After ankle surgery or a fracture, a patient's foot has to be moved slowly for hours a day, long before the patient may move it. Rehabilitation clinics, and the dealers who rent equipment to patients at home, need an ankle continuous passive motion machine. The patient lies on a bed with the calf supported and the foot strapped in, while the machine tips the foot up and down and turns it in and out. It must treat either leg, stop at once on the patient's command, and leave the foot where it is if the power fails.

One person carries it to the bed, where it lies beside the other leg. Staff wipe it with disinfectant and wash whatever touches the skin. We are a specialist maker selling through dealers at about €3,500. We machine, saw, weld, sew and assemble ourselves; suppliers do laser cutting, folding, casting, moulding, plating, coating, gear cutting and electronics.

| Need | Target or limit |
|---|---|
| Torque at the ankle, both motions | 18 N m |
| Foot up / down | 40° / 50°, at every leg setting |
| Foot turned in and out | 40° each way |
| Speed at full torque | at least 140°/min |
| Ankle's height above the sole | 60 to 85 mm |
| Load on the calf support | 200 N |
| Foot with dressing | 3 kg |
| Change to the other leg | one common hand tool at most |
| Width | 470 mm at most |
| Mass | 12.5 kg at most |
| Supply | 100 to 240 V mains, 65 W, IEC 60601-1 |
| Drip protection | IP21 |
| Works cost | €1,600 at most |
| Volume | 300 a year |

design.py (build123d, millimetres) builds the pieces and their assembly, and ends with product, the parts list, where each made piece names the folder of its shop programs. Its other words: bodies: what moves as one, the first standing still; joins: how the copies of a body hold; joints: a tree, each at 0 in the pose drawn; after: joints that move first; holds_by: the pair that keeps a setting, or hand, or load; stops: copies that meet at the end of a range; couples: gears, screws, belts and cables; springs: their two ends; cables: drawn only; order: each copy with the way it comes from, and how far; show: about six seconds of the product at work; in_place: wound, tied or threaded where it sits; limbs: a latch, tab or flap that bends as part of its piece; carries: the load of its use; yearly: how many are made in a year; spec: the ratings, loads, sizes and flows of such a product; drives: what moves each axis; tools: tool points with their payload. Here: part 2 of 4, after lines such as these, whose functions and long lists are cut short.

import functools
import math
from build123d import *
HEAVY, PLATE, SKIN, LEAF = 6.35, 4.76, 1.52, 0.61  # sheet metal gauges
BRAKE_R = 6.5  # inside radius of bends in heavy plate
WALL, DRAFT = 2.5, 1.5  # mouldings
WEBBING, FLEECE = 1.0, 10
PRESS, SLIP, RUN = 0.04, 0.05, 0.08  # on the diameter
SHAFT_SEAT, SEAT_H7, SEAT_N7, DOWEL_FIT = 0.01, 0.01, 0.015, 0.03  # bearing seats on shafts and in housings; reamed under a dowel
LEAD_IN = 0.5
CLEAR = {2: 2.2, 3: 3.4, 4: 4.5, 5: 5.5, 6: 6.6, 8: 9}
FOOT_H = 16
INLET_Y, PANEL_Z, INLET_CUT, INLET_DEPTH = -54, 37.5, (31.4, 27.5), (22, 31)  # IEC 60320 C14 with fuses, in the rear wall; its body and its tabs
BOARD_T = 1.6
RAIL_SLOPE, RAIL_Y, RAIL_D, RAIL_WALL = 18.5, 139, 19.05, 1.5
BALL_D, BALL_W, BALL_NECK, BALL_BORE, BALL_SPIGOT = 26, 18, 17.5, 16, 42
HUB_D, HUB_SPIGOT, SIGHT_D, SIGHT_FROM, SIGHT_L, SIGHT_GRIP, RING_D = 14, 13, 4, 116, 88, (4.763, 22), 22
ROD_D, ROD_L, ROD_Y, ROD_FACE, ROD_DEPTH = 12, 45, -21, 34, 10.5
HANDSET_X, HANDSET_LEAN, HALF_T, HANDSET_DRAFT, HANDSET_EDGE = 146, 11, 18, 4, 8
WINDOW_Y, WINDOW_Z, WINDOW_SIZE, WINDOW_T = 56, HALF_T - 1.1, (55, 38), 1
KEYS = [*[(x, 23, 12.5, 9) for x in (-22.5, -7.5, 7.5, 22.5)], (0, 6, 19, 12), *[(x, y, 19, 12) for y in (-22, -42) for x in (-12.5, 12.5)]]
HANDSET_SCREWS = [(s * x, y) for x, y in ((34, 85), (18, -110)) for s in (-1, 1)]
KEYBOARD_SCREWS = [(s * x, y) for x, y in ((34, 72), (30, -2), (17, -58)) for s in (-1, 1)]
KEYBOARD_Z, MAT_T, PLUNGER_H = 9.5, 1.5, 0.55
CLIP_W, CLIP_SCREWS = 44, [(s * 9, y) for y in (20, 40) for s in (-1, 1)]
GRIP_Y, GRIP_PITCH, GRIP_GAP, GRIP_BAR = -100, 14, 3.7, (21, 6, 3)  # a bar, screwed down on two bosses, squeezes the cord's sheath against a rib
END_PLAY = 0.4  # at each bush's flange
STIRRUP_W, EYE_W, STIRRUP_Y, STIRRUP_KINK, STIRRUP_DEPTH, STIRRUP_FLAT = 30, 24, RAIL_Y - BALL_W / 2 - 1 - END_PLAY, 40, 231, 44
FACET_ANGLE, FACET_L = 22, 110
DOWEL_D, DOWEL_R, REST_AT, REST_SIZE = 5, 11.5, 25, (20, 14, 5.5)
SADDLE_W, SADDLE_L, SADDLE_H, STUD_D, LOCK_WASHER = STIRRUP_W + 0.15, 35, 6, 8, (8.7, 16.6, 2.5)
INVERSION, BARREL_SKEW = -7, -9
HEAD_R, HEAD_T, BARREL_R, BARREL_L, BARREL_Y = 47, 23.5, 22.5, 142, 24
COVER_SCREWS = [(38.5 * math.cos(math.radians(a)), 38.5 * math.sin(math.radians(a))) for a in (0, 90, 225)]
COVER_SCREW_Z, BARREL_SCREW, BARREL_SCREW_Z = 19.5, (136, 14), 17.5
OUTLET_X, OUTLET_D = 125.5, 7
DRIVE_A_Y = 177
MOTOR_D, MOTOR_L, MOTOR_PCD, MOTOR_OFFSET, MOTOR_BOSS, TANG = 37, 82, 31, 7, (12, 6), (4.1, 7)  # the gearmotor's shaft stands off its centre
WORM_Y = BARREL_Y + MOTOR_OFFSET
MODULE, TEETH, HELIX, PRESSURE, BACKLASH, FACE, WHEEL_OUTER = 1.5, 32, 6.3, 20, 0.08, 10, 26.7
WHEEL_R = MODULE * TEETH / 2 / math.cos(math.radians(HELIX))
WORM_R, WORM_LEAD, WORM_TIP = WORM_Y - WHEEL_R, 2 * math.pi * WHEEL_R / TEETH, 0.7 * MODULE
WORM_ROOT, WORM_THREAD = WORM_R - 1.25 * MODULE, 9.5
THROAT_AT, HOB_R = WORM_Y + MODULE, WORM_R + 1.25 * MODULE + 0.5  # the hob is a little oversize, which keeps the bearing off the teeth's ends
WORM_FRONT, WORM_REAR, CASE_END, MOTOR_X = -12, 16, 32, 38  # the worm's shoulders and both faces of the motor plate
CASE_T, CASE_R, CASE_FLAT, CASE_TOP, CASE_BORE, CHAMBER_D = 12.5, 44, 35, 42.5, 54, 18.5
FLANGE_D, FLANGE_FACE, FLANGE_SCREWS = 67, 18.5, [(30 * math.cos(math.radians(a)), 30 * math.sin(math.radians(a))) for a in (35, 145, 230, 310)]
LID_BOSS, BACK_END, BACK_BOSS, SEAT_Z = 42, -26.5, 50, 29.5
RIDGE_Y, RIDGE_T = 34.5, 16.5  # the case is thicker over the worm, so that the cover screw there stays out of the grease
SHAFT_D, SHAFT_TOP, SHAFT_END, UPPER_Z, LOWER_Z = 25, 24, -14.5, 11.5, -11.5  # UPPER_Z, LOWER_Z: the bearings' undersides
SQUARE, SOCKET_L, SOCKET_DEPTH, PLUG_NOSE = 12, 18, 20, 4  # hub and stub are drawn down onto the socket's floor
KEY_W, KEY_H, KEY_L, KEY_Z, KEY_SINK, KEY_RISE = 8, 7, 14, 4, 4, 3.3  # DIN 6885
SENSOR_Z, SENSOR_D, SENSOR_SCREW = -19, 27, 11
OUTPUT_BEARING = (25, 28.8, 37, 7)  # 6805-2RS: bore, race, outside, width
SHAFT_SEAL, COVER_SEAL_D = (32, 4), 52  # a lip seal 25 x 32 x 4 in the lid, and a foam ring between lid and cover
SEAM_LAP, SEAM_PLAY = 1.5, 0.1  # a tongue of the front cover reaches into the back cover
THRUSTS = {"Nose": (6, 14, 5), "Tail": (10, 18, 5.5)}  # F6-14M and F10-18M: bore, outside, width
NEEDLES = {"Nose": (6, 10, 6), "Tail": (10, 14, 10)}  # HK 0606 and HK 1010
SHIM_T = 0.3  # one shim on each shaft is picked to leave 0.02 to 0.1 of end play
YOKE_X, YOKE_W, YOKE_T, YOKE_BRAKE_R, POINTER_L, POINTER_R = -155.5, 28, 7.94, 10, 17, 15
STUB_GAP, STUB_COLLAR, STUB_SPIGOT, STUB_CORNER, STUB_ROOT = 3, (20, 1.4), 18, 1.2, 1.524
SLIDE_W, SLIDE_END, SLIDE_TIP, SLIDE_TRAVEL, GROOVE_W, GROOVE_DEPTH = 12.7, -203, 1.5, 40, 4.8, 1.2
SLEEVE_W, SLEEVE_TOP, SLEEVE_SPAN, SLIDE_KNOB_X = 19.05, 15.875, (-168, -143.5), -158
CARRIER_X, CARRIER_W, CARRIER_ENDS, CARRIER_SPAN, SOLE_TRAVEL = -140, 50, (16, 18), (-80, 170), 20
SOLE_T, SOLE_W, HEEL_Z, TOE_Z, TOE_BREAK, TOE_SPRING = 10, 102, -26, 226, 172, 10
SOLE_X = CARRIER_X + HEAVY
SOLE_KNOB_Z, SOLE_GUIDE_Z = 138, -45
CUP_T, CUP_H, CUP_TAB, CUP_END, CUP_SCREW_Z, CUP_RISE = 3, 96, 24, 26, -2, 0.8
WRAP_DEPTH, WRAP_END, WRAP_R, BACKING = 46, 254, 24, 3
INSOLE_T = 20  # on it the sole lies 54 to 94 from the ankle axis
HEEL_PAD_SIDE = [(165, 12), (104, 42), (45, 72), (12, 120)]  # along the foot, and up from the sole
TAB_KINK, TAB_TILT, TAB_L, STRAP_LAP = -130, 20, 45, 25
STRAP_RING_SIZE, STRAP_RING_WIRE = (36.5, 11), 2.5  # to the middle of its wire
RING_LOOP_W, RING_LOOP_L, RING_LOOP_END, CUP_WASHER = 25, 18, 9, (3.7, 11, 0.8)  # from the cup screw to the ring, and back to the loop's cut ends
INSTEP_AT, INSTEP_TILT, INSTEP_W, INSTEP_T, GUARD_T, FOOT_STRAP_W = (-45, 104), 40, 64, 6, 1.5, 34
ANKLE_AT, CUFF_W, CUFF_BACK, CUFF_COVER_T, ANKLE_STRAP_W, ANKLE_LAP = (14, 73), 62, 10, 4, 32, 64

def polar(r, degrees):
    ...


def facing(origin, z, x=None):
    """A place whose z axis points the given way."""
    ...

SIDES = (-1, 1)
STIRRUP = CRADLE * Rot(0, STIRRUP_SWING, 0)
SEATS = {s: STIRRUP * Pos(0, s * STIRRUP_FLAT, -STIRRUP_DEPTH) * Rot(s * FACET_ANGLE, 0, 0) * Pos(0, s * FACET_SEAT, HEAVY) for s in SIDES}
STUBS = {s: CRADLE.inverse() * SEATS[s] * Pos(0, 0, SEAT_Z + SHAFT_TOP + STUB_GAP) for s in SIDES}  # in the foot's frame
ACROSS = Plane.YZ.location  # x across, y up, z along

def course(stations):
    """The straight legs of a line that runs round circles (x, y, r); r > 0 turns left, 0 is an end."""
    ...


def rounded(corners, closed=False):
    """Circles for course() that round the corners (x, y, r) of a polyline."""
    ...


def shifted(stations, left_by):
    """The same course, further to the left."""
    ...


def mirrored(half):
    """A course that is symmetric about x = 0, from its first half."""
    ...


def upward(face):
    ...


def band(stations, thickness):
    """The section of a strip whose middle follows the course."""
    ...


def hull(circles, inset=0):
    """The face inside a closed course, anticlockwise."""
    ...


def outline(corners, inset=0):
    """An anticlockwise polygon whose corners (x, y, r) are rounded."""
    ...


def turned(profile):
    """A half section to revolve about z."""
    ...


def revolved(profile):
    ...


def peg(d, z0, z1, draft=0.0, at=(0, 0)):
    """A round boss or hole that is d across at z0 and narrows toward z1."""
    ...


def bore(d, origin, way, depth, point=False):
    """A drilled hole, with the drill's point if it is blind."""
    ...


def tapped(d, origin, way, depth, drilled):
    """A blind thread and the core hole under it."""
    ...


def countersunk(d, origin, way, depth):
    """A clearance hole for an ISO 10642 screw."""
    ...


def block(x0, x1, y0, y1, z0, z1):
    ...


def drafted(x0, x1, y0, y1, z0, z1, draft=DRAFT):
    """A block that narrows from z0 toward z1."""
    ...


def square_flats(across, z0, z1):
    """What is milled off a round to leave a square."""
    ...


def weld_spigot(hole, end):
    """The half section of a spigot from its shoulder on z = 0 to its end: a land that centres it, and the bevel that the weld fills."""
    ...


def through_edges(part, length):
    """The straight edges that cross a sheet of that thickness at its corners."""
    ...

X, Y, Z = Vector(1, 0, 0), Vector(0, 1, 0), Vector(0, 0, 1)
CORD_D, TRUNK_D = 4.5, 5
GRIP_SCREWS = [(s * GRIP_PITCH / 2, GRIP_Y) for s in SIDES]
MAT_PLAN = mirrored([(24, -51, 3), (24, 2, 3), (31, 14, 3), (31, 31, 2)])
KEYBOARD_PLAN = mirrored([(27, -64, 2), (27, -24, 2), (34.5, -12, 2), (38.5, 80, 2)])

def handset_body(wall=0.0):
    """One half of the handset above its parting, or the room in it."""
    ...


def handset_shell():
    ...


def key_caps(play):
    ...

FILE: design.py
def make_handset_back():
    """Built face up, like the front half, and turned over about y."""
    with BuildPart() as part:
        add(handset_shell())
        for at in HANDSET_SCREWS:
            add(peg(9.4, HALF_T - 1.5, 0, 0.7, at) & handset_body(WALL / 2))
            add([peg(6.4, HALF_T, 2.5, 0.7, at), peg(3.2, 0, 2.5, 0, at)], mode=Mode.SUBTRACT)
        for at in KEYBOARD_SCREWS:
            add(peg(4.5, HALF_T - 1.5, -KEYBOARD_Z, 0.55, at))
            add(peg(1.8, -KEYBOARD_Z, 7 - KEYBOARD_Z, 0.55, at), mode=Mode.SUBTRACT)
        for at in CLIP_SCREWS:
            add(peg(6.4, HALF_T - 1.5, HALF_T - 10, 0.7, at))
            add(peg(2.45, HALF_T - 10, HALF_T, 0.55, at), mode=Mode.SUBTRACT)
        add(drafted(-GRIP_PITCH / 2, GRIP_PITCH / 2, GRIP_Y - 0.8, GRIP_Y + 0.8, HALF_T - 1.5, GRIP_GAP / 2, 0.55))
        for at in GRIP_SCREWS:
            add(peg(6.4, HALF_T - 1.5, -GRIP_GAP / 2, 0.7, at))
            add(peg(2.5, -GRIP_GAP / 2, HALF_T - WALL - 0.5, 0.55, at), mode=Mode.SUBTRACT)
    return part.part


MAT_RIM = HALF_T - WALL - MAT_T - KEYBOARD_Z - BOARD_T


def make_keypad():
    """Origin under the mat; its rim stands on the board."""
    with BuildPart() as part:
        extrude(Plane.XY.offset(-MAT_RIM) * outline(MAT_PLAN), MAT_RIM + MAT_T)
        extrude(outline(MAT_PLAN, 1.3), -MAT_RIM, mode=Mode.SUBTRACT)
        extrude(Plane.XY.offset(MAT_T) * key_caps(0), WALL + 0.2)
        add([peg(3, 0, -PLUNGER_H, 3, (x, y)) for x, y, _, _ in KEYS])  # over the switches
    return part.part


def make_window():
    with BuildPart() as part:
        with BuildSketch():
            RectangleRounded(WINDOW_SIZE[0] + 4, WINDOW_SIZE[1] + 4, 1.5)
        extrude(amount=WINDOW_T)
    return part.part


def make_handset_board():
    with BuildPart() as part:
        with BuildSketch():
            add(outline(KEYBOARD_PLAN))
            with Locations(*KEYBOARD_SCREWS):
                Circle(1.2, mode=Mode.SUBTRACT)
        extrude(amount=BOARD_T)
    return part.part


CLIP_R = (RAIL_D + LEAF) / 2
CLIP_COURSE = [(LEAF - CLIP_R, CLIP_SCREWS[-1][1] + 6, 0), (LEAF - CLIP_R + 3.5, CLIP_R + 3.5, 3.5), (0, 0, -CLIP_R), (*polar(CLIP_R + 4.2, -26), 4), (CLIP_R + 1, -13, 0)]


def make_handset_clip():
    with BuildPart() as part:
        extrude(band(CLIP_COURSE, LEAF), CLIP_W / 2, both=True)
        add([bore(3.2, (-RAIL_D, y, x), X, RAIL_D) for x, y in CLIP_SCREWS], mode=Mode.SUBTRACT)
    return part.part


# ================================================================ stirrup
KNEE = (STIRRUP_FLAT + polar(FACET_L, FACET_ANGLE)[0], polar(FACET_L, FACET_ANGLE)[1] - STIRRUP_DEPTH)
STIRRUP_COURSE = shifted(rounded(mirrored([(-STIRRUP_Y, EYE_W / 2, 0), (-STIRRUP_Y, -STIRRUP_KINK, BRAKE_R + HEAVY), (-KNEE[0], KNEE[1], BRAKE_R + HEAVY),
                                           (-STIRRUP_FLAT, -STIRRUP_DEPTH, BRAKE_R + HEAVY)])), HEAVY / 2)
REST_SCREWS = [(-4.5, s * 4) for s in SIDES]
HUB_R, HUB_L = (HUB_D - RUN) / 2, BALL_W + 1 + END_PLAY
IDLER_WELD = 2  # the idler carries no torque, and a shallow weld keeps its bore true
HUB_FACE = DRIVE_A_Y - SHAFT_TOP - STIRRUP_Y
IDLER_HUB = [(2.05, -HEAVY), ((HUB_SPIGOT - SLIP) / 2, -HEAVY, IDLER_WELD), ((HUB_SPIGOT - SLIP) / 2, 0), (HUB_R, 0), (HUB_R, HUB_L, LEAD_IN), (2.05, HUB_L, LEAD_IN)]
HUB_SQUARE, HUB_END = HUB_FACE - 1, HUB_FACE + SOCKET_DEPTH
DRIVE_HUB = [(2.15, -HEAVY), *weld_spigot(HUB_SPIGOT, -HEAVY)[::-1], (HUB_R, 0), (HUB_R, HUB_END, HUB_R - PLUG_NOSE), (2.15, HUB_END)]


def make_stirrup():
    with BuildPart() as part:
        extrude(Plane.YZ * band(STIRRUP_COURSE, HEAVY), STIRRUP_W / 2, both=True)
        side = [(STIRRUP_W, -STIRRUP_DEPTH - 1, 0), (STIRRUP_W, KNEE[1], 0), (STIRRUP_W / 2, KNEE[1] + 20, 0), (EYE_W / 2, -STIRRUP_KINK - 10, 0), (EYE_W / 2, EYE_W, 0)]
        extrude(Plane.XZ * outline(mirrored(side)), 2 * RAIL_Y, both=True, mode=Mode.INTERSECT)  # the arms narrow toward their eyes
        fillet(through_edges(part, HEAVY).sort_by(Axis.Z)[-4:], EYE_W / 2 - 0.5)
        add(bore(HUB_SPIGOT, (0, -RAIL_Y, 0), Y, 2 * RAIL_Y), mode=Mode.SUBTRACT)
        for s in SIDES:  # a seat for drive B on each facet: a hole for its stud, and a notch for its dowel
            with BuildSketch(Plane(STIRRUP.inverse() * SEATS[s])):
                Circle(CLEAR[STUD_D] / 2)
                with Locations((-DOWEL_R - 5, 0)):
                    SlotCenterToCenter(10, DOWEL_D + 0.2)
                if s < 0:
                    with Locations(*[(x, y + REST_AT) for x, y in REST_SCREWS]):
                        Circle(1.5)
            extrude(amount=-HEAVY, mode=Mode.SUBTRACT)
    return part.part


def make_idler_hub():
    with BuildPart() as part:
        revolve(turned(IDLER_HUB), Axis.Z)
    return part.part


def make_drive_hub():
    with BuildPart() as part:
        revolve(turned(DRIVE_HUB), Axis.Z)
        add(square_flats(SQUARE - SLIP, HUB_SQUARE, HUB_END), mode=Mode.SUBTRACT)
    return part.part


REST_STEP, REST_EDGE = 3, -1


def rest_plan():
    x, y = REST_SIZE[0] / 2, REST_SIZE[1] / 2
    return outline([(-x, -y, 2), (x + 2, -y, 4), (x + 2, y, 4), (-x, y, 2)])


def make_rest_block():
    """Guides drive B's saddle onto the near facet, and stands under its cover."""
    with BuildPart() as part:
        extrude(rest_plan(), REST_SIZE[2])
        add(block(-20, REST_EDGE, -10, 10, REST_SIZE[2] - REST_STEP, 10), mode=Mode.SUBTRACT)
        add([bore(3.2, at, Z, 10) for at in REST_SCREWS], mode=Mode.SUBTRACT)
    return part.part


# ================================================================ drive
@functools.cache
def drive_body(wall=0.0):
    """The half of a drive's skin above its seam, or the room in it."""
    r, end = BARREL_R - wall, BARREL_L - wall
    with BuildPart() as barrel:
        add(bore(2 * r, (0, BARREL_Y, 0), X, end + 5))
        split(bisect_by=Plane((end, 0, 0), z_dir=(1, 0, math.tan(math.radians(DRAFT)))), keep=Keep.BOTTOM)
        if not wall:
            fillet(barrel.faces().sort_by(Axis.X)[-1].edges(), 1.5)
        split(bisect_by=Plane.XY)
    with BuildPart() as part:
        add(peg(2 * (HEAD_R - wall), 0, HEAD_T - wall, 1))
        fillet(part.faces().sort_by(Axis.Z)[-1].edges(), 0.5 if wall else 0.8)
        add(barrel.part)
    return part.part


def case_face(at):
    """The height of the gear case's face at that screw."""
    return RIDGE_T if at[1] > RIDGE_Y else CASE_T


def seam_plan(wall):
    return upward(drive_body(wall).faces().sort_by(Axis.Z)[0])


def drive_cover(hole):
    with BuildPart() as part:
        add(drive_body())
        add(drive_body(WALL), mode=Mode.SUBTRACT)
        for at in COVER_SCREWS:
            add(peg(8.6, HEAD_T - 1, case_face(at), 1, at))
            add([peg(6.2, HEAD_T, COVER_SCREW_Z, 1, at), peg(CLEAR[3], CASE_T, HEAD_T, 0, at)], mode=Mode.SUBTRACT)
        add(peg(8.6, BARREL_R, 0, 1, BARREL_SCREW) & drive_body(WALL / 2))
        add([peg(hole, HEAD_T - WALL - 1, HEAD_T), bore(ROD_D + 1, (ROD_FACE, ROD_Y, 0), X, 20), bore(OUTLET_D, (OUTLET_X, -2, 0), Y, 10)], mode=Mode.SUBTRACT)
    return part.part


def make_front_cover():
    with BuildPart() as part:
        extrude(seam_plan(WALL / 2 + SEAM_PLAY), -SEAM_LAP, taper=DRAFT)
        extrude(seam_plan(WALL), -SEAM_LAP, taper=-DRAFT, mode=Mode.SUBTRACT)
        add([drafted(ROD_FACE, HEAD_R, ROD_Y - ROD_D / 2 - 1, ROD_Y + ROD_D / 2 + 1, -SEAM_LAP, 0), drafted(OUTLET_X - OUTLET_D / 2 - 1.5, OUTLET_X + OUTLET_D / 2 + 1.5, 0, 10, -SEAM_LAP, 0)], mode=Mode.SUBTRACT)
        add(drive_cover(LID_BOSS + 0.6))
        add([peg(6.2, HEAD_T, BARREL_SCREW_Z, 1, BARREL_SCREW), peg(3.6, 0, HEAD_T, 0.6, BARREL_SCREW)], mode=Mode.SUBTRACT)
    return part.part


def make_back_cover():
    with BuildPart() as part:
        add(drive_cover(BACK_BOSS + 0.6))
        extrude(seam_plan(WALL / 2), SEAM_LAP + SEAM_PLAY, taper=DRAFT, mode=Mode.SUBTRACT)
        add(peg(2.5, 0, BARREL_SCREW_Z - 0.5, 0.55, BARREL_SCREW), mode=Mode.SUBTRACT)
        mirror(about=Plane.XY, mode=Mode.REPLACE)
    return part.part


OUTPUT_SEAT = OUTPUT_BEARING[2] + SEAT_H7
LOWER_TOP, UPPER_TOP = LOWER_Z + OUTPUT_BEARING[3], UPPER_Z + OUTPUT_BEARING[3]
CASE_STEP, CASE_LIP = -FACE / 2 - 0.5, 33
CASE_ROOM = [(0, -CASE_T), (CASE_LIP / 2, -CASE_T), (CASE_LIP / 2, LOWER_Z), (OUTPUT_SEAT / 2, LOWER_Z), (OUTPUT_SEAT / 2, CASE_STEP - LEAD_IN), (OUTPUT_SEAT / 2 + LEAD_IN, CASE_STEP),
             (CASE_BORE / 2, CASE_STEP), (CASE_BORE / 2, CASE_T - LEAD_IN), (CASE_BORE / 2 + LEAD_IN, CASE_T), (0, CASE_T)]
NOSE_FLOOR, NOSE_POCKET = WORM_FRONT - THRUSTS["Nose"][2], THRUSTS["Nose"][1] + 0.5
NOSE_END, NOSE_SEAT = NOSE_FLOOR - NEEDLES["Nose"][2] - 0.3, NEEDLES["Nose"][1] - SEAT_N7  # the bore is blind
CHAMBER = [(0, NOSE_END), (NOSE_SEAT / 2, NOSE_END), (NOSE_SEAT / 2, NOSE_FLOOR - 0.3), (NOSE_SEAT / 2 + 0.3, NOSE_FLOOR), (NOSE_POCKET / 2, NOSE_FLOOR),
           (NOSE_POCKET / 2, WORM_FRONT), (CHAMBER_D / 2, WORM_FRONT), (CHAMBER_D / 2, CASE_END - LEAD_IN), (CHAMBER_D / 2 + LEAD_IN, CASE_END), (0, CASE_END)]
CASE_TAP, RIDGE_TAP, PLATE_TAP, PLATE_SCREWS = (7, 8.5), (6, 7.5), (7, 9), [(9, s * 8.5) for s in SIDES]  # PLATE_SCREWS: from the worm's axis toward the wheel, and across
CASE_BEVEL = (10, 3.5, 6.5)  # the case is bevelled from there on, so that it fits the barrel
MOTOR_ROOM, MOTOR_PLATE_D = MOTOR_D + 2, MOTOR_D
ROD_SEAT = ROD_D - DOWEL_FIT
WORM_AXIS = facing((0, WORM_Y, 0), X, -Y)


def case_plan():
    with BuildSketch() as plan:
        Circle(CASE_R)
        add(outline([(-CASE_FLAT, -CASE_FLAT, 0), (ROD_FACE, -CASE_FLAT, 0), (ROD_FACE, -12, 7.5), (CASE_R, -2, 0), (CASE_R, 3, 0), (CASE_END, 15, 7.5), (CASE_END, CASE_TOP, 0), (-CASE_FLAT, CASE_TOP, 0)]), mode=Mode.INTERSECT)
        with Locations((0, BARREL_Y)):
            Rectangle(CASE_END, CASE_TOP - BARREL_Y, align=Align.MIN)
    return plan.face()


def case_bevel(side):
    start, down, inward = CASE_BEVEL
    return Plane.YZ.offset(start) * Face(Wire.make_polygon([(CASE_TOP - down, side * CASE_T), (CASE_TOP, side * (CASE_T - inward)), (CASE_TOP, side * CASE_T)]))


def make_gear_case():
    with BuildPart() as part:
        extrude(case_plan(), CASE_T, both=True)
        with BuildSketch():
            with Locations((CASE_BEVEL[0], RIDGE_Y)):
                Rectangle(CASE_R, CASE_R, align=(Align.MAX, Align.MIN))
            add(case_plan(), mode=Mode.INTERSECT)
        extrude(amount=RIDGE_T, both=True)
        for s in SIDES:
            extrude(case_bevel(s), CASE_END, dir=X, mode=Mode.SUBTRACT)
        revolve(turned(CASE_ROOM), Axis.Z, mode=Mode.SUBTRACT)
        add([revolved(CHAMBER).moved(WORM_AXIS), bore(MOTOR_ROOM, (CASE_END, BARREL_Y, 0), X, 20)], mode=Mode.SUBTRACT)
        add([tapped(3, (CASE_END, WORM_Y - inward, z), -X, *PLATE_TAP) for inward, z in PLATE_SCREWS], mode=Mode.SUBTRACT)
        add(bore(ROD_SEAT, (ROD_FACE - ROD_DEPTH, ROD_Y, 0), X, 20), mode=Mode.SUBTRACT)
        add([tapped(3, (*at, s * case_face(at)), -Z * s, *(RIDGE_TAP if at[1] > RIDGE_Y else CASE_TAP)) for at in (*COVER_SCREWS, *FLANGE_SCREWS) for s in SIDES], mode=Mode.SUBTRACT)
    return part.part


TAIL_FLOOR = WORM_REAR + THRUSTS["Tail"][2] + SHIM_T
TAIL_SEAT, BOSS_SEAT = NEEDLES["Tail"][1] - SEAT_N7, MOTOR_BOSS[0] + 0.1
MOTOR_SCREWS = [(MOTOR_OFFSET, s * MOTOR_PCD / 2) for s in SIDES]


def make_motor_plate():
    """About the worm's axis: its spigot backs the tail's thrust bearing and holds the needle bearing, and the gearmotor's boss centres in it."""
    spigot = (CHAMBER_D - SLIP) / 2
    with BuildPart() as part:
        add(peg(MOTOR_PLATE_D, CASE_END, MOTOR_X, at=(MOTOR_OFFSET, 0)))
        revolve(turned([(TAIL_SEAT / 2, TAIL_FLOOR, 0.3), (spigot, TAIL_FLOOR, 0.3), (spigot, CASE_END), (TAIL_SEAT / 2, CASE_END)]), Axis.Z)
        add([peg(BOSS_SEAT, CASE_END, MOTOR_X), *[peg(CLEAR[3], CASE_END, MOTOR_X, at=at) for at in MOTOR_SCREWS]], mode=Mode.SUBTRACT)
        add([countersunk(3, (*at, MOTOR_X), -Z, MOTOR_X - CASE_END) for at in PLATE_SCREWS], mode=Mode.SUBTRACT)
    return part.part


LID_SHOULDER, LID_SPIGOT, SEAL_Z = UPPER_TOP + SHIM_T, 9.5, SHAFT_TOP - SHAFT_SEAL[1]
CASE_LID = [(OUTPUT_SEAT / 2, LID_SPIGOT, LEAD_IN), ((CASE_BORE - SLIP) / 2, LID_SPIGOT, LEAD_IN), ((CASE_BORE - SLIP) / 2, CASE_T), (FLANGE_D / 2, CASE_T, 0.3), (FLANGE_D / 2, FLANGE_FACE, 0.3), (LID_BOSS / 2, FLANGE_FACE),
            (LID_BOSS / 2, SHAFT_TOP, LEAD_IN), (SHAFT_SEAL[0] / 2, SHAFT_TOP, LEAD_IN), (SHAFT_SEAL[0] / 2, SEAL_Z), (SHAFT_D / 2 + 0.3, SEAL_Z), (SHAFT_D / 2 + 0.3, LID_SHOULDER + 0.3), (15.5, LID_SHOULDER + 0.3), (15.5, LID_SHOULDER), (OUTPUT_SEAT / 2, LID_SHOULDER)]
BACK_TOP = LOWER_Z - 0.2
SADDLE = Rot(0, 0, -BARREL_SKEW)  # x across the stirrup's strip
DOWEL_AT = polar(DOWEL_R, -BARREL_SKEW)
SENSOR_LEAD_D, SENSOR_LEAD_Y, SENSOR_LEAD_Z = 3, 7, SENSOR_Z + 3
SENSOR_TAP, DOWEL_DEPTH = (4.5, 6), 7.8


def back_blank(end):
    """The half section of a back plate whose boss ends there."""
    spigot, room = (CASE_LIP - SLIP) / 2, SENSOR_D / 2 + 0.7
    return [(0, end), (BACK_BOSS / 2, end, LEAD_IN), (BACK_BOSS / 2, -FLANGE_FACE), (FLANGE_D / 2, -FLANGE_FACE, 0.3), (FLANGE_D / 2, -CASE_T, 0.3), (spigot, -CASE_T), (spigot, BACK_TOP, 0.3),
            (room, BACK_TOP), (room, SENSOR_Z), (0, SENSOR_Z)]


def back_plate(end):
    with BuildPart() as part:
        revolve(turned(back_blank(end)), Axis.Z)
        add([peg(CLEAR[3], -FLANGE_FACE, -CASE_T, at=at) for at in FLANGE_SCREWS], mode=Mode.SUBTRACT)
        add([tapped(2, (0, s * SENSOR_SCREW, SENSOR_Z), -Z, *SENSOR_TAP) for s in SIDES], mode=Mode.SUBTRACT)
        add(bore(SENSOR_LEAD_D, (SENSOR_SCREW, SENSOR_LEAD_Y, SENSOR_LEAD_Z), X, FLANGE_D / 2), mode=Mode.SUBTRACT)
    return part.part


def make_case_lid():
    with BuildPart() as part:
        revolve(turned(CASE_LID), Axis.Z)
        add([peg(CLEAR[3], CASE_T, FLANGE_FACE, at=at) for at in FLANGE_SCREWS], mode=Mode.SUBTRACT)
    return part.part


def make_back_plate():
    """Shuts drive A and carries its sensor."""
    with BuildPart() as part:
        add(back_plate(BACK_END))
    return part.part


def make_seat_plate():
    """Drive B's back plate: two cheeks straddle the stirrup, and a steel stud stays in it.
    The nut, at 20 N m on wedge-lock washers, clamps it with 12 kN: the seat stays shut all over to 60 N m of roll, and friction alone holds 30 N m about the stud."""
    end = -SEAT_Z - SADDLE_H
    with BuildPart() as part:
        add(back_plate(end))
        add(block(-SADDLE_W / 2, SADDLE_W / 2, -BACK_BOSS, BACK_BOSS, end, -SEAT_Z).moved(SADDLE), mode=Mode.SUBTRACT)
        add([block(-BACK_BOSS, BACK_BOSS, s * SADDLE_L / 2, s * BACK_BOSS, end, -HEAD_T).moved(SADDLE) for s in SIDES], mode=Mode.SUBTRACT)
        revolve(turned([(0, SENSOR_Z), (1.12 * STUD_D, SENSOR_Z), (STUD_D / 2, SENSOR_Z - 0.62 * STUD_D), (STUD_D / 2, -SEAT_Z), (0, -SEAT_Z)]), Axis.Z, mode=Mode.SUBTRACT)
        add(bore(DOWEL_D - DOWEL_FIT, (*DOWEL_AT, -SEAT_Z), Z, DOWEL_DEPTH, point=True), mode=Mode.SUBTRACT)
    return part.part


COLLAR_R, COLLAR_Z = OUTPUT_BEARING[1] / 2 - 0.15, LOWER_TOP + 1
SEAT_R = (SHAFT_D + SHAFT_SEAT) / 2
SOCKET_PILOT, SOCKET_FLOOR, SOCKET_TAP = SQUARE + 0.3, SHAFT_TOP - SOCKET_DEPTH, (11, 13)
SHAFT = [(0, SHAFT_END + 3), (3.05, SHAFT_END + 3), (3.05, SHAFT_END), (5, SHAFT_END, 0.3), (5, LOWER_Z - 0.5), (SEAT_R, LOWER_Z - 0.5, LEAD_IN), (SEAT_R, LOWER_TOP), (COLLAR_R, LOWER_TOP), (COLLAR_R, COLLAR_Z),
         (SEAT_R, COLLAR_Z), (SEAT_R, SHAFT_TOP, LEAD_IN), (SOCKET_PILOT / 2, SHAFT_TOP, LEAD_IN), (SOCKET_PILOT / 2, SOCKET_FLOOR), (0, SOCKET_FLOOR)]
WHEEL_BORE, WHEEL_HUB, WHEEL_WELL = SHAFT_D + 0.03, 18, 19.5  # the rim reaches down round the lower bearing
WHEEL_BLANK = [(WHEEL_BORE / 2, COLLAR_Z, 0.3), (WHEEL_WELL, COLLAR_Z), (WHEEL_WELL, -FACE / 2), (WHEEL_OUTER, -FACE / 2), (WHEEL_OUTER, FACE / 2), (WHEEL_HUB, FACE / 2), (WHEEL_HUB, UPPER_Z - 1, LEAD_IN),
               (COLLAR_R, UPPER_Z - 1), (COLLAR_R, UPPER_Z), (WHEEL_BORE / 2, UPPER_Z, 0.3)]
WORM_NOSE, WORM_TAIL = NOSE_END + 0.3, CASE_END - 0.5
WORM_NECK, NOSE_R, TAIL_R = WORM_ROOT - 0.05, NEEDLES["Nose"][0] / 2, NEEDLES["Tail"][0] / 2
WORM_BLANK = [(0, WORM_NOSE), (NOSE_R, WORM_NOSE, LEAD_IN), (NOSE_R, WORM_FRONT), (WORM_NECK, WORM_FRONT), (WORM_NECK, -WORM_THREAD), (WORM_R + MODULE, -WORM_THREAD, 1), (WORM_R + MODULE, WORM_THREAD),
              (WORM_NECK, WORM_THREAD), (WORM_NECK, WORM_REAR - 2), (6.5, WORM_REAR - 2), (6.5, WORM_REAR), (TAIL_R, WORM_REAR), (TAIL_R, WORM_TAIL, 0.3), (0, WORM_TAIL)]
TANG_DEPTH = 7


def keyway():
    with BuildSketch() as slot:
        with Locations((0, KEY_Z)):
            SlotOverall(KEY_L, KEY_W, rotation=90)
    return slot.face()


def make_output_shaft():
    with BuildPart() as part:
        revolve(turned(SHAFT), Axis.Z)
        with BuildSketch(Plane.XY.offset(SHAFT_TOP)):
            Rectangle(SQUARE, SQUARE)
        extrude(amount=-SOCKET_L, mode=Mode.SUBTRACT)
        add(tapped(4, (0, 0, SOCKET_FLOOR), -Z, *SOCKET_TAP), mode=Mode.SUBTRACT)
        extrude(Plane.YZ.offset(SHAFT_D / 2 - KEY_SINK) * keyway(), KEY_SINK + 1, mode=Mode.SUBTRACT)
    return part.part


def throat_shift(z):
    """How many modules the gaps stand further out at that height, as they curve round the worm."""
    return (HOB_R - math.sqrt(HOB_R**2 - z**2)) / MODULE


def wheel_gap(z):
    """The section of the gap after the tooth on the x axis; its flanks are involutes."""
    pressure, shift = math.atan(math.tan(math.radians(PRESSURE)) / math.cos(math.radians(HELIX))), throat_shift(z)
    base, root, out = WHEEL_R * math.cos(pressure), WHEEL_R + (shift - 1.25) * MODULE, WHEEL_OUTER + 0.3
    involute = lambda a: math.tan(a) - a
    tooth = (math.pi / 2 + 2 * shift * math.tan(math.radians(PRESSURE))) / TEETH - BACKLASH / 2 / WHEEL_R
    half = lambda r: math.degrees(math.pi / TEETH - tooth - involute(pressure) + involute(math.acos(min(base / r, 1))))
    middle = 180 / TEETH + math.degrees(z * math.tan(math.radians(HELIX)) / WHEEL_R)
    one, other = ([Vector(*polar(r, middle + s * half(r)), z) for r in (root + (out - root) * k / 4 for k in range(5))] for s in SIDES)
    flanks = [Edge.make_spline(points, parameters=range(5)) for points in (one, other[::-1])]
    return Wire([flanks[0], Edge.make_line(one[-1], other[-1]), flanks[1], Edge.make_line(other[0], one[0])])


def make_worm_wheel():
    """Throated: tips and gaps curve round the worm, which bears on a line across each tooth."""
    gap = Solid.make_loft([wheel_gap(k * (FACE / 4 + 0.1)) for k in range(-2, 3)])
    with BuildPart() as part:
        revolve(turned(WHEEL_BLANK), Axis.Z)
        Torus(THROAT_AT, WORM_R, mode=Mode.SUBTRACT)
        with PolarLocations(0, TEETH):
            add(gap, mode=Mode.SUBTRACT, clean=False)
        add(block(0, SHAFT_D / 2 + KEY_RISE, -KEY_W / 2, KEY_W / 2, -20, 20), mode=Mode.SUBTRACT, clean=False)
    return part.part


def tang_pocket():
    """Takes the two flats of the motor's shaft."""
    with BuildSketch() as pocket:
        RectangleRounded(*TANG, 1.6)
    return pocket.face()


def make_worm():
    """Right-handed, one start; the groove crosses the x axis at z = 0."""
    outer = WORM_R + MODULE + 0.2
    wide = WORM_TIP / 2 + (outer - WORM_ROOT) * math.tan(math.radians(PRESSURE))
    section = Plane.XZ * Face(Wire.make_polygon([(WORM_ROOT, -WORM_TIP / 2), (outer, -wide), (outer, wide), (WORM_ROOT, WORM_TIP / 2)]))
    groove = Solid.sweep(section, Wire([Edge.make_helix(WORM_LEAD, WORM_LEAD, WORM_R)]), is_frenet=True)
    with BuildPart() as part:
        add(revolved(WORM_BLANK).rotate(Axis.Z, 100))
        for k in range(-3, 3):
            add(groove.moved(Pos(0, 0, k * WORM_LEAD)), mode=Mode.SUBTRACT, clean=False)
        extrude(Plane.XY.offset(WORM_TAIL) * tang_pocket(), -TANG_DEPTH, mode=Mode.SUBTRACT, clean=False)
    return part.part


def make_sensor_board():
    with BuildPart() as part:
        with BuildSketch():
            Circle(SENSOR_D / 2)
            with Locations(*[(0, s * SENSOR_SCREW) for s in SIDES]):
                Circle(CLEAR[2] / 2, mode=Mode.SUBTRACT)
        extrude(amount=BOARD_T)
    return part.part


# ================================================================ foot
YOKE = Pos(YOKE_X, 0, 0) * ACROSS  # in the foot's frame
STUB_PLANE = Plane(YOKE.inverse() * STUBS[1])
YOKE_BEND = math.degrees(math.acos(STUB_PLANE.z_dir.Z))
YOKE_WAY = Vector(-STUB_PLANE.z_dir.X, -STUB_PLANE.z_dir.Y).normalized()  # along the arm
YOKE_SETBACK = (YOKE_BRAKE_R + YOKE_T) * math.tan(math.radians(YOKE_BEND / 2))
POINTER_ROOT = STUB_PLANE.origin.Z / math.sin(math.radians(YOKE_BEND)) - YOKE_SETBACK  # from the bend to the stub
YOKE_ELBOW = Vector(STUB_PLANE.origin.X, STUB_PLANE.origin.Y) - YOKE_WAY * (STUB_PLANE.origin.Z / math.tan(math.radians(YOKE_BEND)) + YOKE_SETBACK)
STUB_END = -STUB_GAP - SOCKET_DEPTH

STUB = [(2.15, STUB_END), (STUB_COLLAR[0] / 2, STUB_END, STUB_COLLAR[0] / 2 - PLUG_NOSE), (STUB_COLLAR[0] / 2, 0), *weld_spigot(STUB_SPIGOT, YOKE_T), (2.15, YOKE_T)]


def yoke_fork():
    """The flat middle of the foot bracket, with the notch for the sleeve."""
    side = Z.cross(YOKE_WAY) * (YOKE_W / 2)
    outer, inner, neck, notch = YOKE_ELBOW + side, YOKE_ELBOW - side, SLEEVE_W / 2 + 5, SLEEVE_W / 2 + 0.1
    back = lambda p, x: p - YOKE_WAY * ((p.X - x) / YOKE_WAY.X)
    prong = back(outer, neck).Y
    half = [(0, back(inner, 0).Y, 12), (inner.X, inner.Y, 0), (outer.X, outer.Y, 0), (neck, prong, 3), (notch, prong, 0), (notch, -SLEEVE_W / 2, 0)]
    return outline(mirrored(half))


def yoke_pointer():
    """Origin on the stub, x away from the bend."""
    half = YOKE_W / 2
    with BuildSketch() as face:
        add(hull([(-POINTER_ROOT, -half, 0), (0, 0, POINTER_R), (POINTER_L, 0, 6), (0, 0, POINTER_R), (-POINTER_ROOT, half, 0)]))
        Circle(STUB_SPIGOT / 2, mode=Mode.SUBTRACT)
        with Locations((POINTER_L + 6, 0)):  # index mark
            Rectangle(1.2, 1.2, rotation=45, mode=Mode.SUBTRACT)
    return face.sketch


def make_foot_bracket():
    elbow = Plane(YOKE_ELBOW, x_dir=Z.cross(YOKE_WAY), z_dir=YOKE_WAY)
    axis = Axis(YOKE_ELBOW + Z * (YOKE_BRAKE_R + YOKE_T), -elbow.x_dir)
    with BuildPart() as arm:
        with BuildSketch(elbow):
            Rectangle(YOKE_W, YOKE_T, align=(Align.CENTER, Align.MIN))
        revolve(axis=axis, revolution_arc=YOKE_BEND)
        extrude(Plane(STUB_PLANE.origin, x_dir=YOKE_WAY.rotate(axis, YOKE_BEND) - Vector().rotate(axis, YOKE_BEND), z_dir=STUB_PLANE.z_dir) * yoke_pointer(), YOKE_T)
    with BuildPart() as part:
        extrude(yoke_fork(), YOKE_T)
        add([arm.part, arm.part.mirror(Plane.YZ)])
    return part.part


def stub_section():
    with BuildSketch() as section:
        RectangleRounded(SQUARE - SLIP, SQUARE - SLIP, STUB_CORNER)
    return section.face()


def make_stub():
    """Its square carries the whole foot in bending, and runs into the collar with a radius."""
    with BuildPart() as part:
        add(peg(STUB_COLLAR[0], -STUB_COLLAR[1], YOKE_T))
        extrude(stub_section(), STUB_END)
        fillet([e for e in part.edges() if abs(e.center().Z + STUB_COLLAR[1]) < 1e-6 and e.length < SQUARE], STUB_ROOT)
        revolve(turned(STUB), Axis.Z, mode=Mode.INTERSECT)
    return part.part


SLEEVE_BORE, SLIDE_BEVEL = SLIDE_W + 0.12, 3.5  # the bar goes right through the carrier, and is welded from both faces: in its bevel, dressed flush, and with a 3 mm fillet underneath


def make_sleeve():
    """In the foot's frame, as are the slide bar and the foot plate."""
    with BuildPart() as part:
        add(block(*SLEEVE_SPAN, -SLEEVE_W / 2, SLEEVE_W / 2, -SLEEVE_W / 2, SLEEVE_TOP))
        add([block(*SLEEVE_SPAN, -SLEEVE_BORE / 2, SLEEVE_BORE / 2, -SLEEVE_BORE / 2, SLEEVE_BORE / 2), bore(6, (SLIDE_KNOB_X, 0, 0), Z, SLEEVE_TOP)], mode=Mode.SUBTRACT)
    return part.part


def slide_groove():
    with BuildSketch() as groove:
        with Locations((SLIDE_KNOB_X - SLIDE_TRAVEL / 2, 0)):
            SlotCenterToCenter(SLIDE_TRAVEL - 0.6, GROOVE_W)
    return groove.face()


def make_slide_bar():
    """The knob's dog point runs in the groove and stops at its ends."""
    with BuildPart() as part:
        add(block(SLIDE_END, SOLE_X, -SLIDE_W / 2, SLIDE_W / 2, -SLIDE_W / 2, SLIDE_W / 2))
        chamfer(part.edges().group_by(Axis.X)[0], SLIDE_TIP)
        chamfer(part.edges().group_by(Axis.X)[-1], SLIDE_BEVEL)
        extrude(Plane.XY.offset(SLIDE_W / 2) * slide_groove(), -GROOVE_DEPTH, mode=Mode.SUBTRACT)
    return part.part


def make_carrier():
    half, (heel, toe) = CARRIER_W / 2, CARRIER_ENDS
    with BuildPart() as part:
        with BuildSketch():
            add(hull([(0, CARRIER_SPAN[0] + heel, heel), (0, 10, half), (0, CARRIER_SPAN[1] - toe, toe), (0, 10, half)]))
            Rectangle(SLIDE_W + 0.2, SLIDE_W + 0.2, mode=Mode.SUBTRACT)
            with Locations((0, SOLE_KNOB_Z), (0, SOLE_GUIDE_Z)):
                SlotCenterToCenter(2 * SOLE_TRAVEL - 0.2, 6.3, rotation=90, mode=Mode.SUBTRACT)
        extrude(amount=HEAVY)
    return part.part


SOLE_TOP = SOLE_X + SOLE_T
SOLE_INSERTS, CUP_PILOT = [(7, SOLE_KNOB_Z), (5, SOLE_GUIDE_Z)], (2.7, 18)
SOLE_COURSE = rounded([(HEEL_Z - SOLE_W / 2, SOLE_X + SOLE_T / 2), (TOE_BREAK, SOLE_X + SOLE_T / 2, 60), (TOE_Z, SOLE_X + SOLE_T / 2 + (TOE_Z - TOE_BREAK) * math.tan(math.radians(TOE_SPRING)))])
LENGTHWISE = Plane.ZX  # x to the toes, y up the shin
CUP_COURSE = [(-(SOLE_W + CUP_T) / 2, CUP_END, 0), (0, HEEL_Z, (SOLE_W + CUP_T) / 2), ((SOLE_W + CUP_T) / 2, CUP_END, 0)]
CUP_SCREWS = [((SOLE_X + SOLE_T / 2, s * (SOLE_W / 2 + CUP_T), CUP_SCREW_Z), Y * s) for s in SIDES]
CUP_SCREWS.append(((SOLE_X + SOLE_T / 2, 0, HEEL_Z - SOLE_W / 2 - CUP_T), -Z))
HEEL_PAD_R = (SOLE_W - BACKING) / 2
HEEL_PAD_COURSE = mirrored([(-HEEL_PAD_R, HEEL_PAD_SIDE[0][0], 0), (0, HEEL_Z, HEEL_PAD_R)])


def make_foot_plate():
    """Its edges are left square, as they are cut"""
    with BuildPart() as part:
        extrude(LENGTHWISE * band(SOLE_COURSE, SOLE_T), SOLE_W / 2, both=True)
        corners = through_edges(part, SOLE_T).sort_by(Axis.Z)
        fillet([*corners[:2], *corners[-2:]], SOLE_W / 2 - 0.1)
        add([bore(d, (SOLE_X, 0, z), X, SOLE_T) for d, z in SOLE_INSERTS], mode=Mode.SUBTRACT)
        add([bore(CUP_PILOT[0], at, -way, CUP_PILOT[1], point=True) for at, way in CUP_SCREWS], mode=Mode.SUBTRACT)
    return part.part


def side_view(corners):
    """A polygon (x, z, r) in the foot wrap's frame."""
    return Plane.XZ * outline(corners)


def make_heel_cup():
    """Across, to the toes, up from the sole's back; its rim rises evenly toward the heel."""
    r, level = CUP_COURSE[1][2], CUP_TAB + CUP_RISE * (CUP_END - HEEL_Z)
    pitch = 2 * math.pi * r * CUP_RISE
    ramp = Edge.make_helix(pitch, CUP_H - level, r, (0, HEEL_Z, level), lefthand=True)
    with BuildPart() as waste:
        with BuildSketch(Plane.XZ.offset(-HEEL_Z)):
            with Locations((r, level)):
                Rectangle(2 * CUP_T, CUP_H, align=(Align.CENTER, Align.MIN))
        sweep(path=ramp, is_frenet=True)
        extrude(Plane.YZ * outline([(HEEL_Z, level, 0), (CUP_END, CUP_TAB, 0), (CUP_END, 2 * CUP_H, 0), (HEEL_Z, 2 * CUP_H, 0)]), SOLE_W)
    with BuildPart() as part:
        extrude(band(CUP_COURSE, CUP_T), CUP_H)
        add([waste.part, waste.part.mirror(Plane.YZ)], mode=Mode.SUBTRACT)
        fillet(through_edges(part, CUP_T).group_by(Axis.Y)[-1], 6)
        add([bore(3.8, (-SOLE_W, CUP_SCREW_Z, SOLE_T / 2), X, 2 * SOLE_W), bore(3.8, (0, HEEL_Z, SOLE_T / 2), -Y, SOLE_W)], mode=Mode.SUBTRACT)
    return part.part


@functools.cache
def wrap_body(wall=0.0):
    """The foot wrap sole up, its rim on z = 0 and x to the toes; or the room in it."""
    heel, depth, spring = HEEL_Z - SOLE_W / 2 + BACKING, WRAP_DEPTH - wall, math.radians(TOE_SPRING)
    crown = TOE_BREAK - (SOLE_T / 2 + wall) * math.tan(spring / 2)
    with BuildPart() as part:
        with BuildSketch():
            with Locations(((heel + WRAP_END) / 2, 0)):
                SlotOverall(WRAP_END - heel - 2 * wall, SOLE_W - 2 * (BACKING + wall))
        extrude(amount=WRAP_DEPTH)
        extrude(side_view([(-100, 0, 0), (280, 0, 0), (280, depth - (280 - crown) * math.tan(spring), 0), (crown, depth, 55 - wall), (-100, depth, 0)]), SOLE_W, both=True, mode=Mode.INTERSECT)
        fillet([e for e in part.edges() if min(v.Z for v in e.vertices()) > 1 and (e.length > SOLE_W or abs(e.vertices()[0].Y + e.vertices()[-1].Y) > 1 or e.geom_type != GeomType.LINE)], WRAP_R - wall)
    return part.part


def make_foot_wrap():
    with BuildPart() as part:
        add(wrap_body())
        add(wrap_body(FLEECE), mode=Mode.SUBTRACT)
    return part.part


def make_insole():
    """Lies in the foot wrap, sole up like that; its flanks have draft."""
    heel, top = HEEL_Z - SOLE_W / 2 + BACKING, WRAP_DEPTH - FLEECE - INSOLE_T
    with BuildPart() as part:
        with BuildSketch(Plane.XY.offset(top)):
            with Locations(((heel + WRAP_END) / 2, 0)):
                SlotOverall(WRAP_END - heel - 2 * FLEECE - 0.2, SOLE_W - 2 * (BACKING + FLEECE) - 0.2)
        extrude(amount=INSOLE_T, taper=DRAFT)
        add(wrap_body(FLEECE), mode=Mode.INTERSECT)
    return part.part


def make_heel_pad():
    """The grey backing round the heel."""
    height = HEEL_PAD_SIDE[-1][1]
    with BuildPart() as part:
        extrude(band(HEEL_PAD_COURSE, BACKING), height)
        extrude(Plane.YZ * outline([(*at, 0) for at in (*HEEL_PAD_SIDE[::-1], (HEEL_PAD_SIDE[0][0], height))]), SOLE_W, both=True, mode=Mode.SUBTRACT)
    return part.part


def arch(centre, r, start, end, legs):
    """A course that runs clockwise round a circle, with a straight leg at each end."""
    first, last = (Vector(*centre) + Vector(*polar(r, a)) + Vector(*polar(leg, a + turn)) for a, leg, turn in zip((start, end), legs, (90, -90)))
    return [(first.X, first.Y, 0), (*centre, -r), (last.X, last.Y, 0)]


def tilted(at, tilt):
    """An arch over the foot: x across, y out of its crown, z along its width."""
    out = Vector(polar(1, tilt)[0], 0, polar(1, tilt)[1])
    return Plane((at[0], 0, at[1]), x_dir=Y, z_dir=Y.cross(out)).location


ANKLE_PULL = Vector(*ANKLE_AT) - Vector(SOLE_X + SOLE_T / 2, CUP_SCREW_Z)  # the ankle strap pulls in line with the cup's side screws
INSTEP, ANKLE = tilted(INSTEP_AT, INSTEP_TILT), tilted(ANKLE_AT, math.degrees(math.atan2(ANKLE_PULL.Y, ANKLE_PULL.X)))
INSTEP_R, ANKLE_R = 60, SOLE_W / 2 + CUP_T
INSTEP_CORNER = (5 - SOLE_W / 2, -15)
FOOT_STRAP = mirrored([(-(SOLE_W + WEBBING) / 2, -150, 0), (*INSTEP_CORNER, -5 - WEBBING / 2), (0, -INSTEP_R, -INSTEP_R - WEBBING / 2)])
CUFF, CUFF_COVER = (arch((0, -ANKLE_R), r, 168, 12, (1, 1)) for r in (ANKLE_R - FLEECE / 2, ANKLE_R + WEBBING + CUFF_COVER_T / 2))
BAR_WRAP, TWO_LAYERS = (STRAP_RING_WIRE + WEBBING) / 2 + 0.01, 2 * WEBBING + 0.02
STRAP_RING_AT = (-ANKLE_R - WEBBING / 2 - BAR_WRAP, RING_LOOP_L + STRAP_RING_SIZE[1] / 2 - ANKLE_PULL.length)


def doubled(way, length):
    """A course that comes along the heel cup to a bar of the strap ring, turns round it and lies back on itself; way is 1 for the bar nearer the ankle."""
    x, y = STRAP_RING_AT[0], STRAP_RING_AT[1] + way * STRAP_RING_SIZE[1] / 2
    back, r = WEBBING / 2 - ANKLE_R - TWO_LAYERS, 4 * WEBBING
    return [(x, y, -way * BAR_WRAP), (back - r, y + way * 9, way * r), (back, y + way * length, 0)]


ANKLE_STRAP = mirrored([*((x, y, -r) for x, y, r in doubled(1, ANKLE_LAP)[::-1]), (0, -ANKLE_R, -ANKLE_R - WEBBING / 2)])
RING_LOOP = [(-ANKLE_R - WEBBING / 2, -ANKLE_PULL.length - RING_LOOP_END, 0), *doubled(-1, RING_LOOP_L + RING_LOOP_END)]


def instep_layer(outset, reach):
    """A course beside the foot strap's crown, reach long past the bend on each side."""
    start, way = course(FOOT_STRAP)[1][1:3]
    end = start - way * reach
    return shifted(mirrored([(end.X, end.Y, 0), FOOT_STRAP[2]]), outset)


INSTEP_PAD = instep_layer(-(WEBBING + INSTEP_T) / 2, 33)
INSTEP_GUARD = instep_layer((WEBBING + GUARD_T) / 2, 30)


STRAP_KNEE = 44  # under the crown
STRAP_Z = INSTEP_AT[1] - polar(STRAP_KNEE, INSTEP_TILT)[1]
UNDERFOOT = Pos(0, 0, STRAP_Z) * Plane(origin=(0, 0, 0), x_dir=-Y, z_dir=Z).location  # x toward the near side, y up the shin
STRAP_SIDE, STRAP_UNDER = SOLE_W / 2 + 1.5 * WEBBING, CARRIER_X - 0.3 - WEBBING / 2
SOLE_STRAP = rounded([(6 - SOLE_W / 2, STRAP_UNDER), (STRAP_SIDE, STRAP_UNDER, 4), (STRAP_SIDE, SOLE_X + STRAP_LAP)])
STRAP_TAB = rounded([(-STRAP_SIDE, SOLE_X + STRAP_LAP), (-STRAP_SIDE, STRAP_UNDER - WEBBING, 4), (STRAP_SIDE + WEBBING, STRAP_UNDER - WEBBING, 4 + WEBBING), (STRAP_SIDE + WEBBING, TAB_KINK + 2 * TAB_L)])


def make_foot_strap():
    """Its legs turn down to meet the foot plate squarely."""
    down = Vector(*polar(1, 180 - INSTEP_TILT)[::-1])
    reach = INSTEP_AT[0] - polar(STRAP_KNEE, INSTEP_TILT)[0] - SOLE_X
    path = rounded([(0, 5), (0, -STRAP_KNEE, FOOT_STRAP_W / 2 + 2), (-down.X * reach, down.Y * reach - STRAP_KNEE)])
    with BuildPart() as part:
        extrude(band(FOOT_STRAP, WEBBING), 100, both=True)
        extrude(Plane.ZY * band(path, FOOT_STRAP_W), SOLE_W, both=True, mode=Mode.INTERSECT)
    return part.part


def make_sole_strap():
    """Loop tape, sewn to the foot strap's near leg; it carries that on under plate and carrier"""
    with BuildPart() as part:
        extrude(band(SOLE_STRAP, WEBBING), FOOT_STRAP_W / 2, both=True)
    return part.part


def make_instep_pad():
    with BuildPart() as part:
        extrude(band(INSTEP_PAD, INSTEP_T), INSTEP_W / 2, both=True)
        fillet(through_edges(part, INSTEP_T).sort_by(Axis.Y)[:4], 12)
    return part.part


def make_instep_guard():
    with BuildPart() as part:
        extrude(band(INSTEP_GUARD, GUARD_T), INSTEP_W / 2 - 5, both=True)
        fillet(through_edges(part, GUARD_T).sort_by(Axis.Y)[:4], 6)
        for start, end, way, left in course(INSTEP_GUARD):  # the strap shows between two bars
            crown, outward = (end, -way) if start.X < 0 else (start, way)
            with BuildSketch(Plane(crown, x_dir=outward, z_dir=left)):
                with Locations((17, 0)):
                    Rectangle(30, FOOT_STRAP_W + 1, align=(Align.MIN, Align.CENTER))
            extrude(amount=GUARD_T, both=True, mode=Mode.SUBTRACT)
        centre, (first, second) = Vector(0, -INSTEP_R), course(INSTEP_GUARD)
        extrude(Face(Wire.make_polygon([centre, *[centre + (p - centre) * 1.5 for p in (second[0], first[1])]])), FOOT_STRAP_W / 2 - 3, both=True, mode=Mode.SUBTRACT)
    return part.part


def make_strap_tab():
    """Hook tape, sewn to the far leg. It is pulled tight over the sole strap and grips 40 cm2 of it, so the strap is a closed ring round foot and plate."""
    end = polar(TAB_L, -TAB_TILT)
    path = rounded([(0, STRAP_UNDER - 2 * WEBBING), (0, TAB_KINK, FOOT_STRAP_W / 2 + 2), (end[1], TAB_KINK + end[0])])
    with BuildPart() as part:
        extrude(band(STRAP_TAB, WEBBING), TAB_L, both=True)
        extrude(Plane.ZY * band(path, FOOT_STRAP_W), SOLE_W, both=True, mode=Mode.INTERSECT)
    return part.part


def make_ring_loop():
    """Folded round a strap ring; the cup's side screw goes through both layers into the foot plate"""
    with BuildPart() as part:
        extrude(band(RING_LOOP, WEBBING), RING_LOOP_W / 2, both=True)
        add(bore(CUP_WASHER[0], (0, -ANKLE_PULL.length, 0), -X, SOLE_W), mode=Mode.SUBTRACT)
    return part.part


def make_ankle_strap():
    """One length over the ankle; each end is drawn through its ring and hooked back on itself. The ring halves the 73 N a side that holds the heel down, and 17 cm2 of hooks bear 135 N."""
    with BuildPart() as part:
        extrude(band(ANKLE_STRAP, WEBBING), ANKLE_STRAP_W / 2, both=True)
    return part.part


def make_ankle_cuff():
    with BuildPart() as part:
        extrude(band(CUFF, FLEECE), CUFF_W / 2, both=True)
    return part.part


def make_cuff_cover():
    """The outer layer of the fleece sleeve that the ankle strap runs in."""
    with BuildPart() as part:
        extrude(band(CUFF_COVER, CUFF_COVER_T), CUFF_W / 2, both=True)
    return part.part


# ================================================================ bought parts
STANDARD = {
    "Foot screw": "TAPPING 4.2x13", "Standoff": "STANDOFF M3x8", "Board screw": "ISO7045 M3x6", "Supply screw": "ISO7045 M3x6", "Earth screw": "ISO7045 M4x12", "Earth nut": "ISO4032 M4",
    "Cover insert": "INSERT M4x8", "Base cover screw": "ISO7380 M4x8", "Stop nut": "ISO7040 M6", "Release screw": "ISO4762 M4x40", "Pivot screw": "ISO4762 M6x25", "Pivot nut": "ISO7040 M6",
    "Cross bar screw": "ISO7380 M6x16", "Lug screw": "ISO7380 M5x12", "Box screw": "ISO7380 M3x6", "Strip screw": "ISO7045 M3x12", "Torque rod": f"ISO2338 {ROD_D}x{ROD_L}",
    "Handset screw": "TAPPING 2.9x9.5", "Keyboard screw": "TAPPING 2.2x6.5", "Clip screw": "TAPPING 2.9x9.5", "Rest screw": "ISO7045 M3x8", "Hub screw": "ISO4762 M4x60",
    "Seat stud": f"ISO10642 M{STUD_D}x30", "Seat nut": f"ISO4032 M{STUD_D}", "Seat dowel": "ISO2338 5x12", "Flange screw": "ISO7380 M3x12", "Motor plate screw": "ISO10642 M3x12", "Motor screw": "ISO4762 M3x10", "Drive cover screw": "ISO7045 M3x12",
    "Ridge screw": "ISO7045 M3x8", "Cord clamp screw": "TAPPING 2.9x9.5",    "Barrel screw": "TAPPING 2.9x25", "Sensor screw": "ISO7045 M2x5", "Magnet": "MAGNET 6x3", "Knob insert": "INSERT M6x10", "Guide insert": "INSERT M4x8", "Cup screw": "TAPPING 3.5x16",
}
HEADS = {"ISO4762": {3: (5.5, 3), 4: (7, 4), 6: (10, 6)}, "ISO7380": {3: (5.7, 1.65), 4: (7.6, 2.2), 5: (9.5, 2.75), 6: (10.5, 3.3)}, "ISO7045": {2: (4, 1.6), 3: (5.6, 2.4), 4: (8, 3.1)},
         "TAPPING": {2.2: (4.2, 1.8), 2.9: (5.5, 2.4), 3.5: (6.6, 2.9), 4.2: (8, 3.5)}}
NUTS, WELD_NUT = {4: (7, 3.2), 6: (10, 7), 8: (13, 6.8), 12: (18, 6)}, (14, 6.5)


def hexagon(across, z0, z1):
    with BuildPart() as part:
        with BuildSketch(Plane.XY.offset(z0)):
            RegularPolygon(across / 2, 6, major_radius=False)
        extrude(amount=z1 - z0)
    return part.part


def ring(inside, outside, z0, z1):
    return revolved([(inside / 2, z0), (outside / 2, z0), (outside / 2, z1), (inside / 2, z1)])


def make_screw(kind, d, length):
    with BuildPart() as part:
        if kind == "ISO10642":
            top = 0
            revolve(turned([(0, -length), (d / 2, -length, d / 10), (d / 2, -0.62 * d), (1.12 * d, 0), (0, 0)]), Axis.Z)
        else:
            head, top = HEADS[kind][d]
            crown = [(head / 2, top, d / 10)] if kind == "ISO4762" else [(head / 2, top / 3), (0.4 * head, 0.75 * top), (0.27 * head, top)]
            tip = [(0.1 * d, -length), (d / 2, 0.8 * d - length)] if kind == "TAPPING" else [(d / 2, -length, d / 10)]
            revolve(turned([(0, -length), *tip, (d / 2, 0), (head / 2, 0), *crown, (0, top)]), Axis.Z)
        add(hexagon((0.8 if kind == "ISO4762" else 0.6) * d, top - 0.4 * d, top), mode=Mode.SUBTRACT)
    return part.part


@functools.cache
def standard(piece):
    """A standard part, to the sizes in its name."""
    kind, sizes = STANDARD[piece].split()
    d, *length = map(float, sizes.lstrip("M").split("x"))
    if kind in ("ISO4032", "ISO7040"):
        return make_nut(d)
    if kind in ("ISO2338", "MAGNET"):
        edge = d / 10 if kind == "ISO2338" else 0.2
        return revolved([(0, 0), (d / 2, 0, edge), (d / 2, length[0], edge), (0, length[0])])
    if kind == "INSERT":
        return ring(d, d + 1, -length[0], 0)
    if kind == "STANDOFF":
        return ring(d, 4.2, 0, length[0])
    return make_screw(kind, d, length[0])


def make_nut(d, size=None):
    across, height = size or NUTS[d]
    with BuildPart() as part:
        add(hexagon(across, 0, height))
        add(peg(d, 0, height), mode=Mode.SUBTRACT)
    return part.part


def make_bearing_rings():
    inside, race, outside, width = OUTPUT_BEARING
    return ring(inside, race, 0, width), ring(race + 0.2, outside, 0, width)


def make_thrust_rings(end):
    """The shaft washer with the balls' cage, from the worm's shoulder up, and the housing washer."""
    inside, outside, width = THRUSTS[end]
    return ring(inside, outside - 0.2, 0, width - 1.55), ring(inside + 0.2, outside, width - 1.5, width)


def make_needle_bearing(end):
    inside, outside, width = NEEDLES[end]
    return revolved([(inside / 2 + 0.015, 0), (outside / 2, 0, LEAD_IN), (outside / 2, width, LEAD_IN), (inside / 2 + 0.015, width)])


def make_shaft_seal():
    """Its rubber case is a little over its seat, and its lip is drawn as the shaft stretches it."""
    r, width = SHAFT_SEAL[0] / 2 + PRESS, SHAFT_SEAL[1]
    return revolved([(SEAT_R, 0.6), (SEAT_R + 1, 0.6), (SEAT_R + 1.4, 2.8), (r - 1, 2.8), (r - 1, 0), (r, 0, 0.3), (r, width), (SEAT_R + 0.4, width), (SEAT_R, 1.2)])


def make_spring_pin(d, length):
    """A little over its hole, as it springs."""
    return revolved([(0.3 * d, 0), (d / 2 + PRESS, 0, 0.2), (d / 2 + PRESS, length, 0.2), (0.3 * d, length)])


EARTH_TAG_T, EARTH_TAG_L = 0.8, 13


def make_earth_tag():
    """A ring terminal with locking teeth; its barrel lies along x."""
    with BuildPart() as part:
        add([ring(4.3, 8, 0, EARTH_TAG_T), block(3, 7, -1.7, 1.7, 0, EARTH_TAG_T), bore(3.4, (6, 0, 1.7), X, EARTH_TAG_L - 6)])
    return part.part


def make_edge_grommet(hole, inside, outside):
    """Its lips lie beyond the two given heights; its bore is drawn as the cord stretches it."""
    r, lip = hole / 2, hole / 2 + 1
    return revolved([(CORD_D / 2, inside - 1), (lip, inside - 1), (lip, inside), (r, inside), (r, outside), (lip, outside), (lip, outside + 0.8), (CORD_D / 2, outside + 0.8)])


def make_foot():
    return revolved([(2.15, 0), (8, 0), (6.8, -FOOT_H, 1.5), (4.3, -FOOT_H), (4.3, -6), (2.15, -6)])


def make_gland():
    with BuildPart() as part:
        revolve(turned([(3, -8), (6, -8), (6, 5.5), (8.3, 5.5), (8.3, 17), (6, 22), (3, 22)]), Axis.Z)
        add(hexagon(15, 0, 3.5) - peg(6, 0, 4))
    return part.part


INLET_TABS = {"live": (-7, 6), "neutral": (7, 6), "earth": (0, -6)}


def make_inlet():
    """Panel at z = 0: socket and fuse drawer, two snap barbs, and three 4.8 mm tabs behind."""
    (w, h), (body, tabs) = INLET_CUT, INLET_DEPTH
    with BuildPart() as part:
        add([block(-w / 2, w / 2, -h / 2, h / 2, -body, 0), block(-16.5, 16.5, -15, 15, 0, 4), block(-13.5, -5.5, -11, 11, 4, 4.6)])
        add([block(-4, 4, s * h / 2, s * (h / 2 + 0.6), -SKIN - 3, -SKIN) for s in SIDES])
        add([block(x - 2.4, x + 2.4, y - 0.4, y + 0.4, -tabs, -body) for x, y in INLET_TABS.values()])
        extrude(Plane.XY.offset(4) * outline([(-3, -12, 1), (8, -12, 1), (13.5, -7, 1), (13.5, 7, 1), (8, 12, 1), (-3, 12, 1)]), -17, mode=Mode.SUBTRACT)
        add([block(x - 2, x + 2, y - 1, y + 1, -13, 1) for x, y in ((3, -7), (3, 7), (7, 0))])
    return part.part
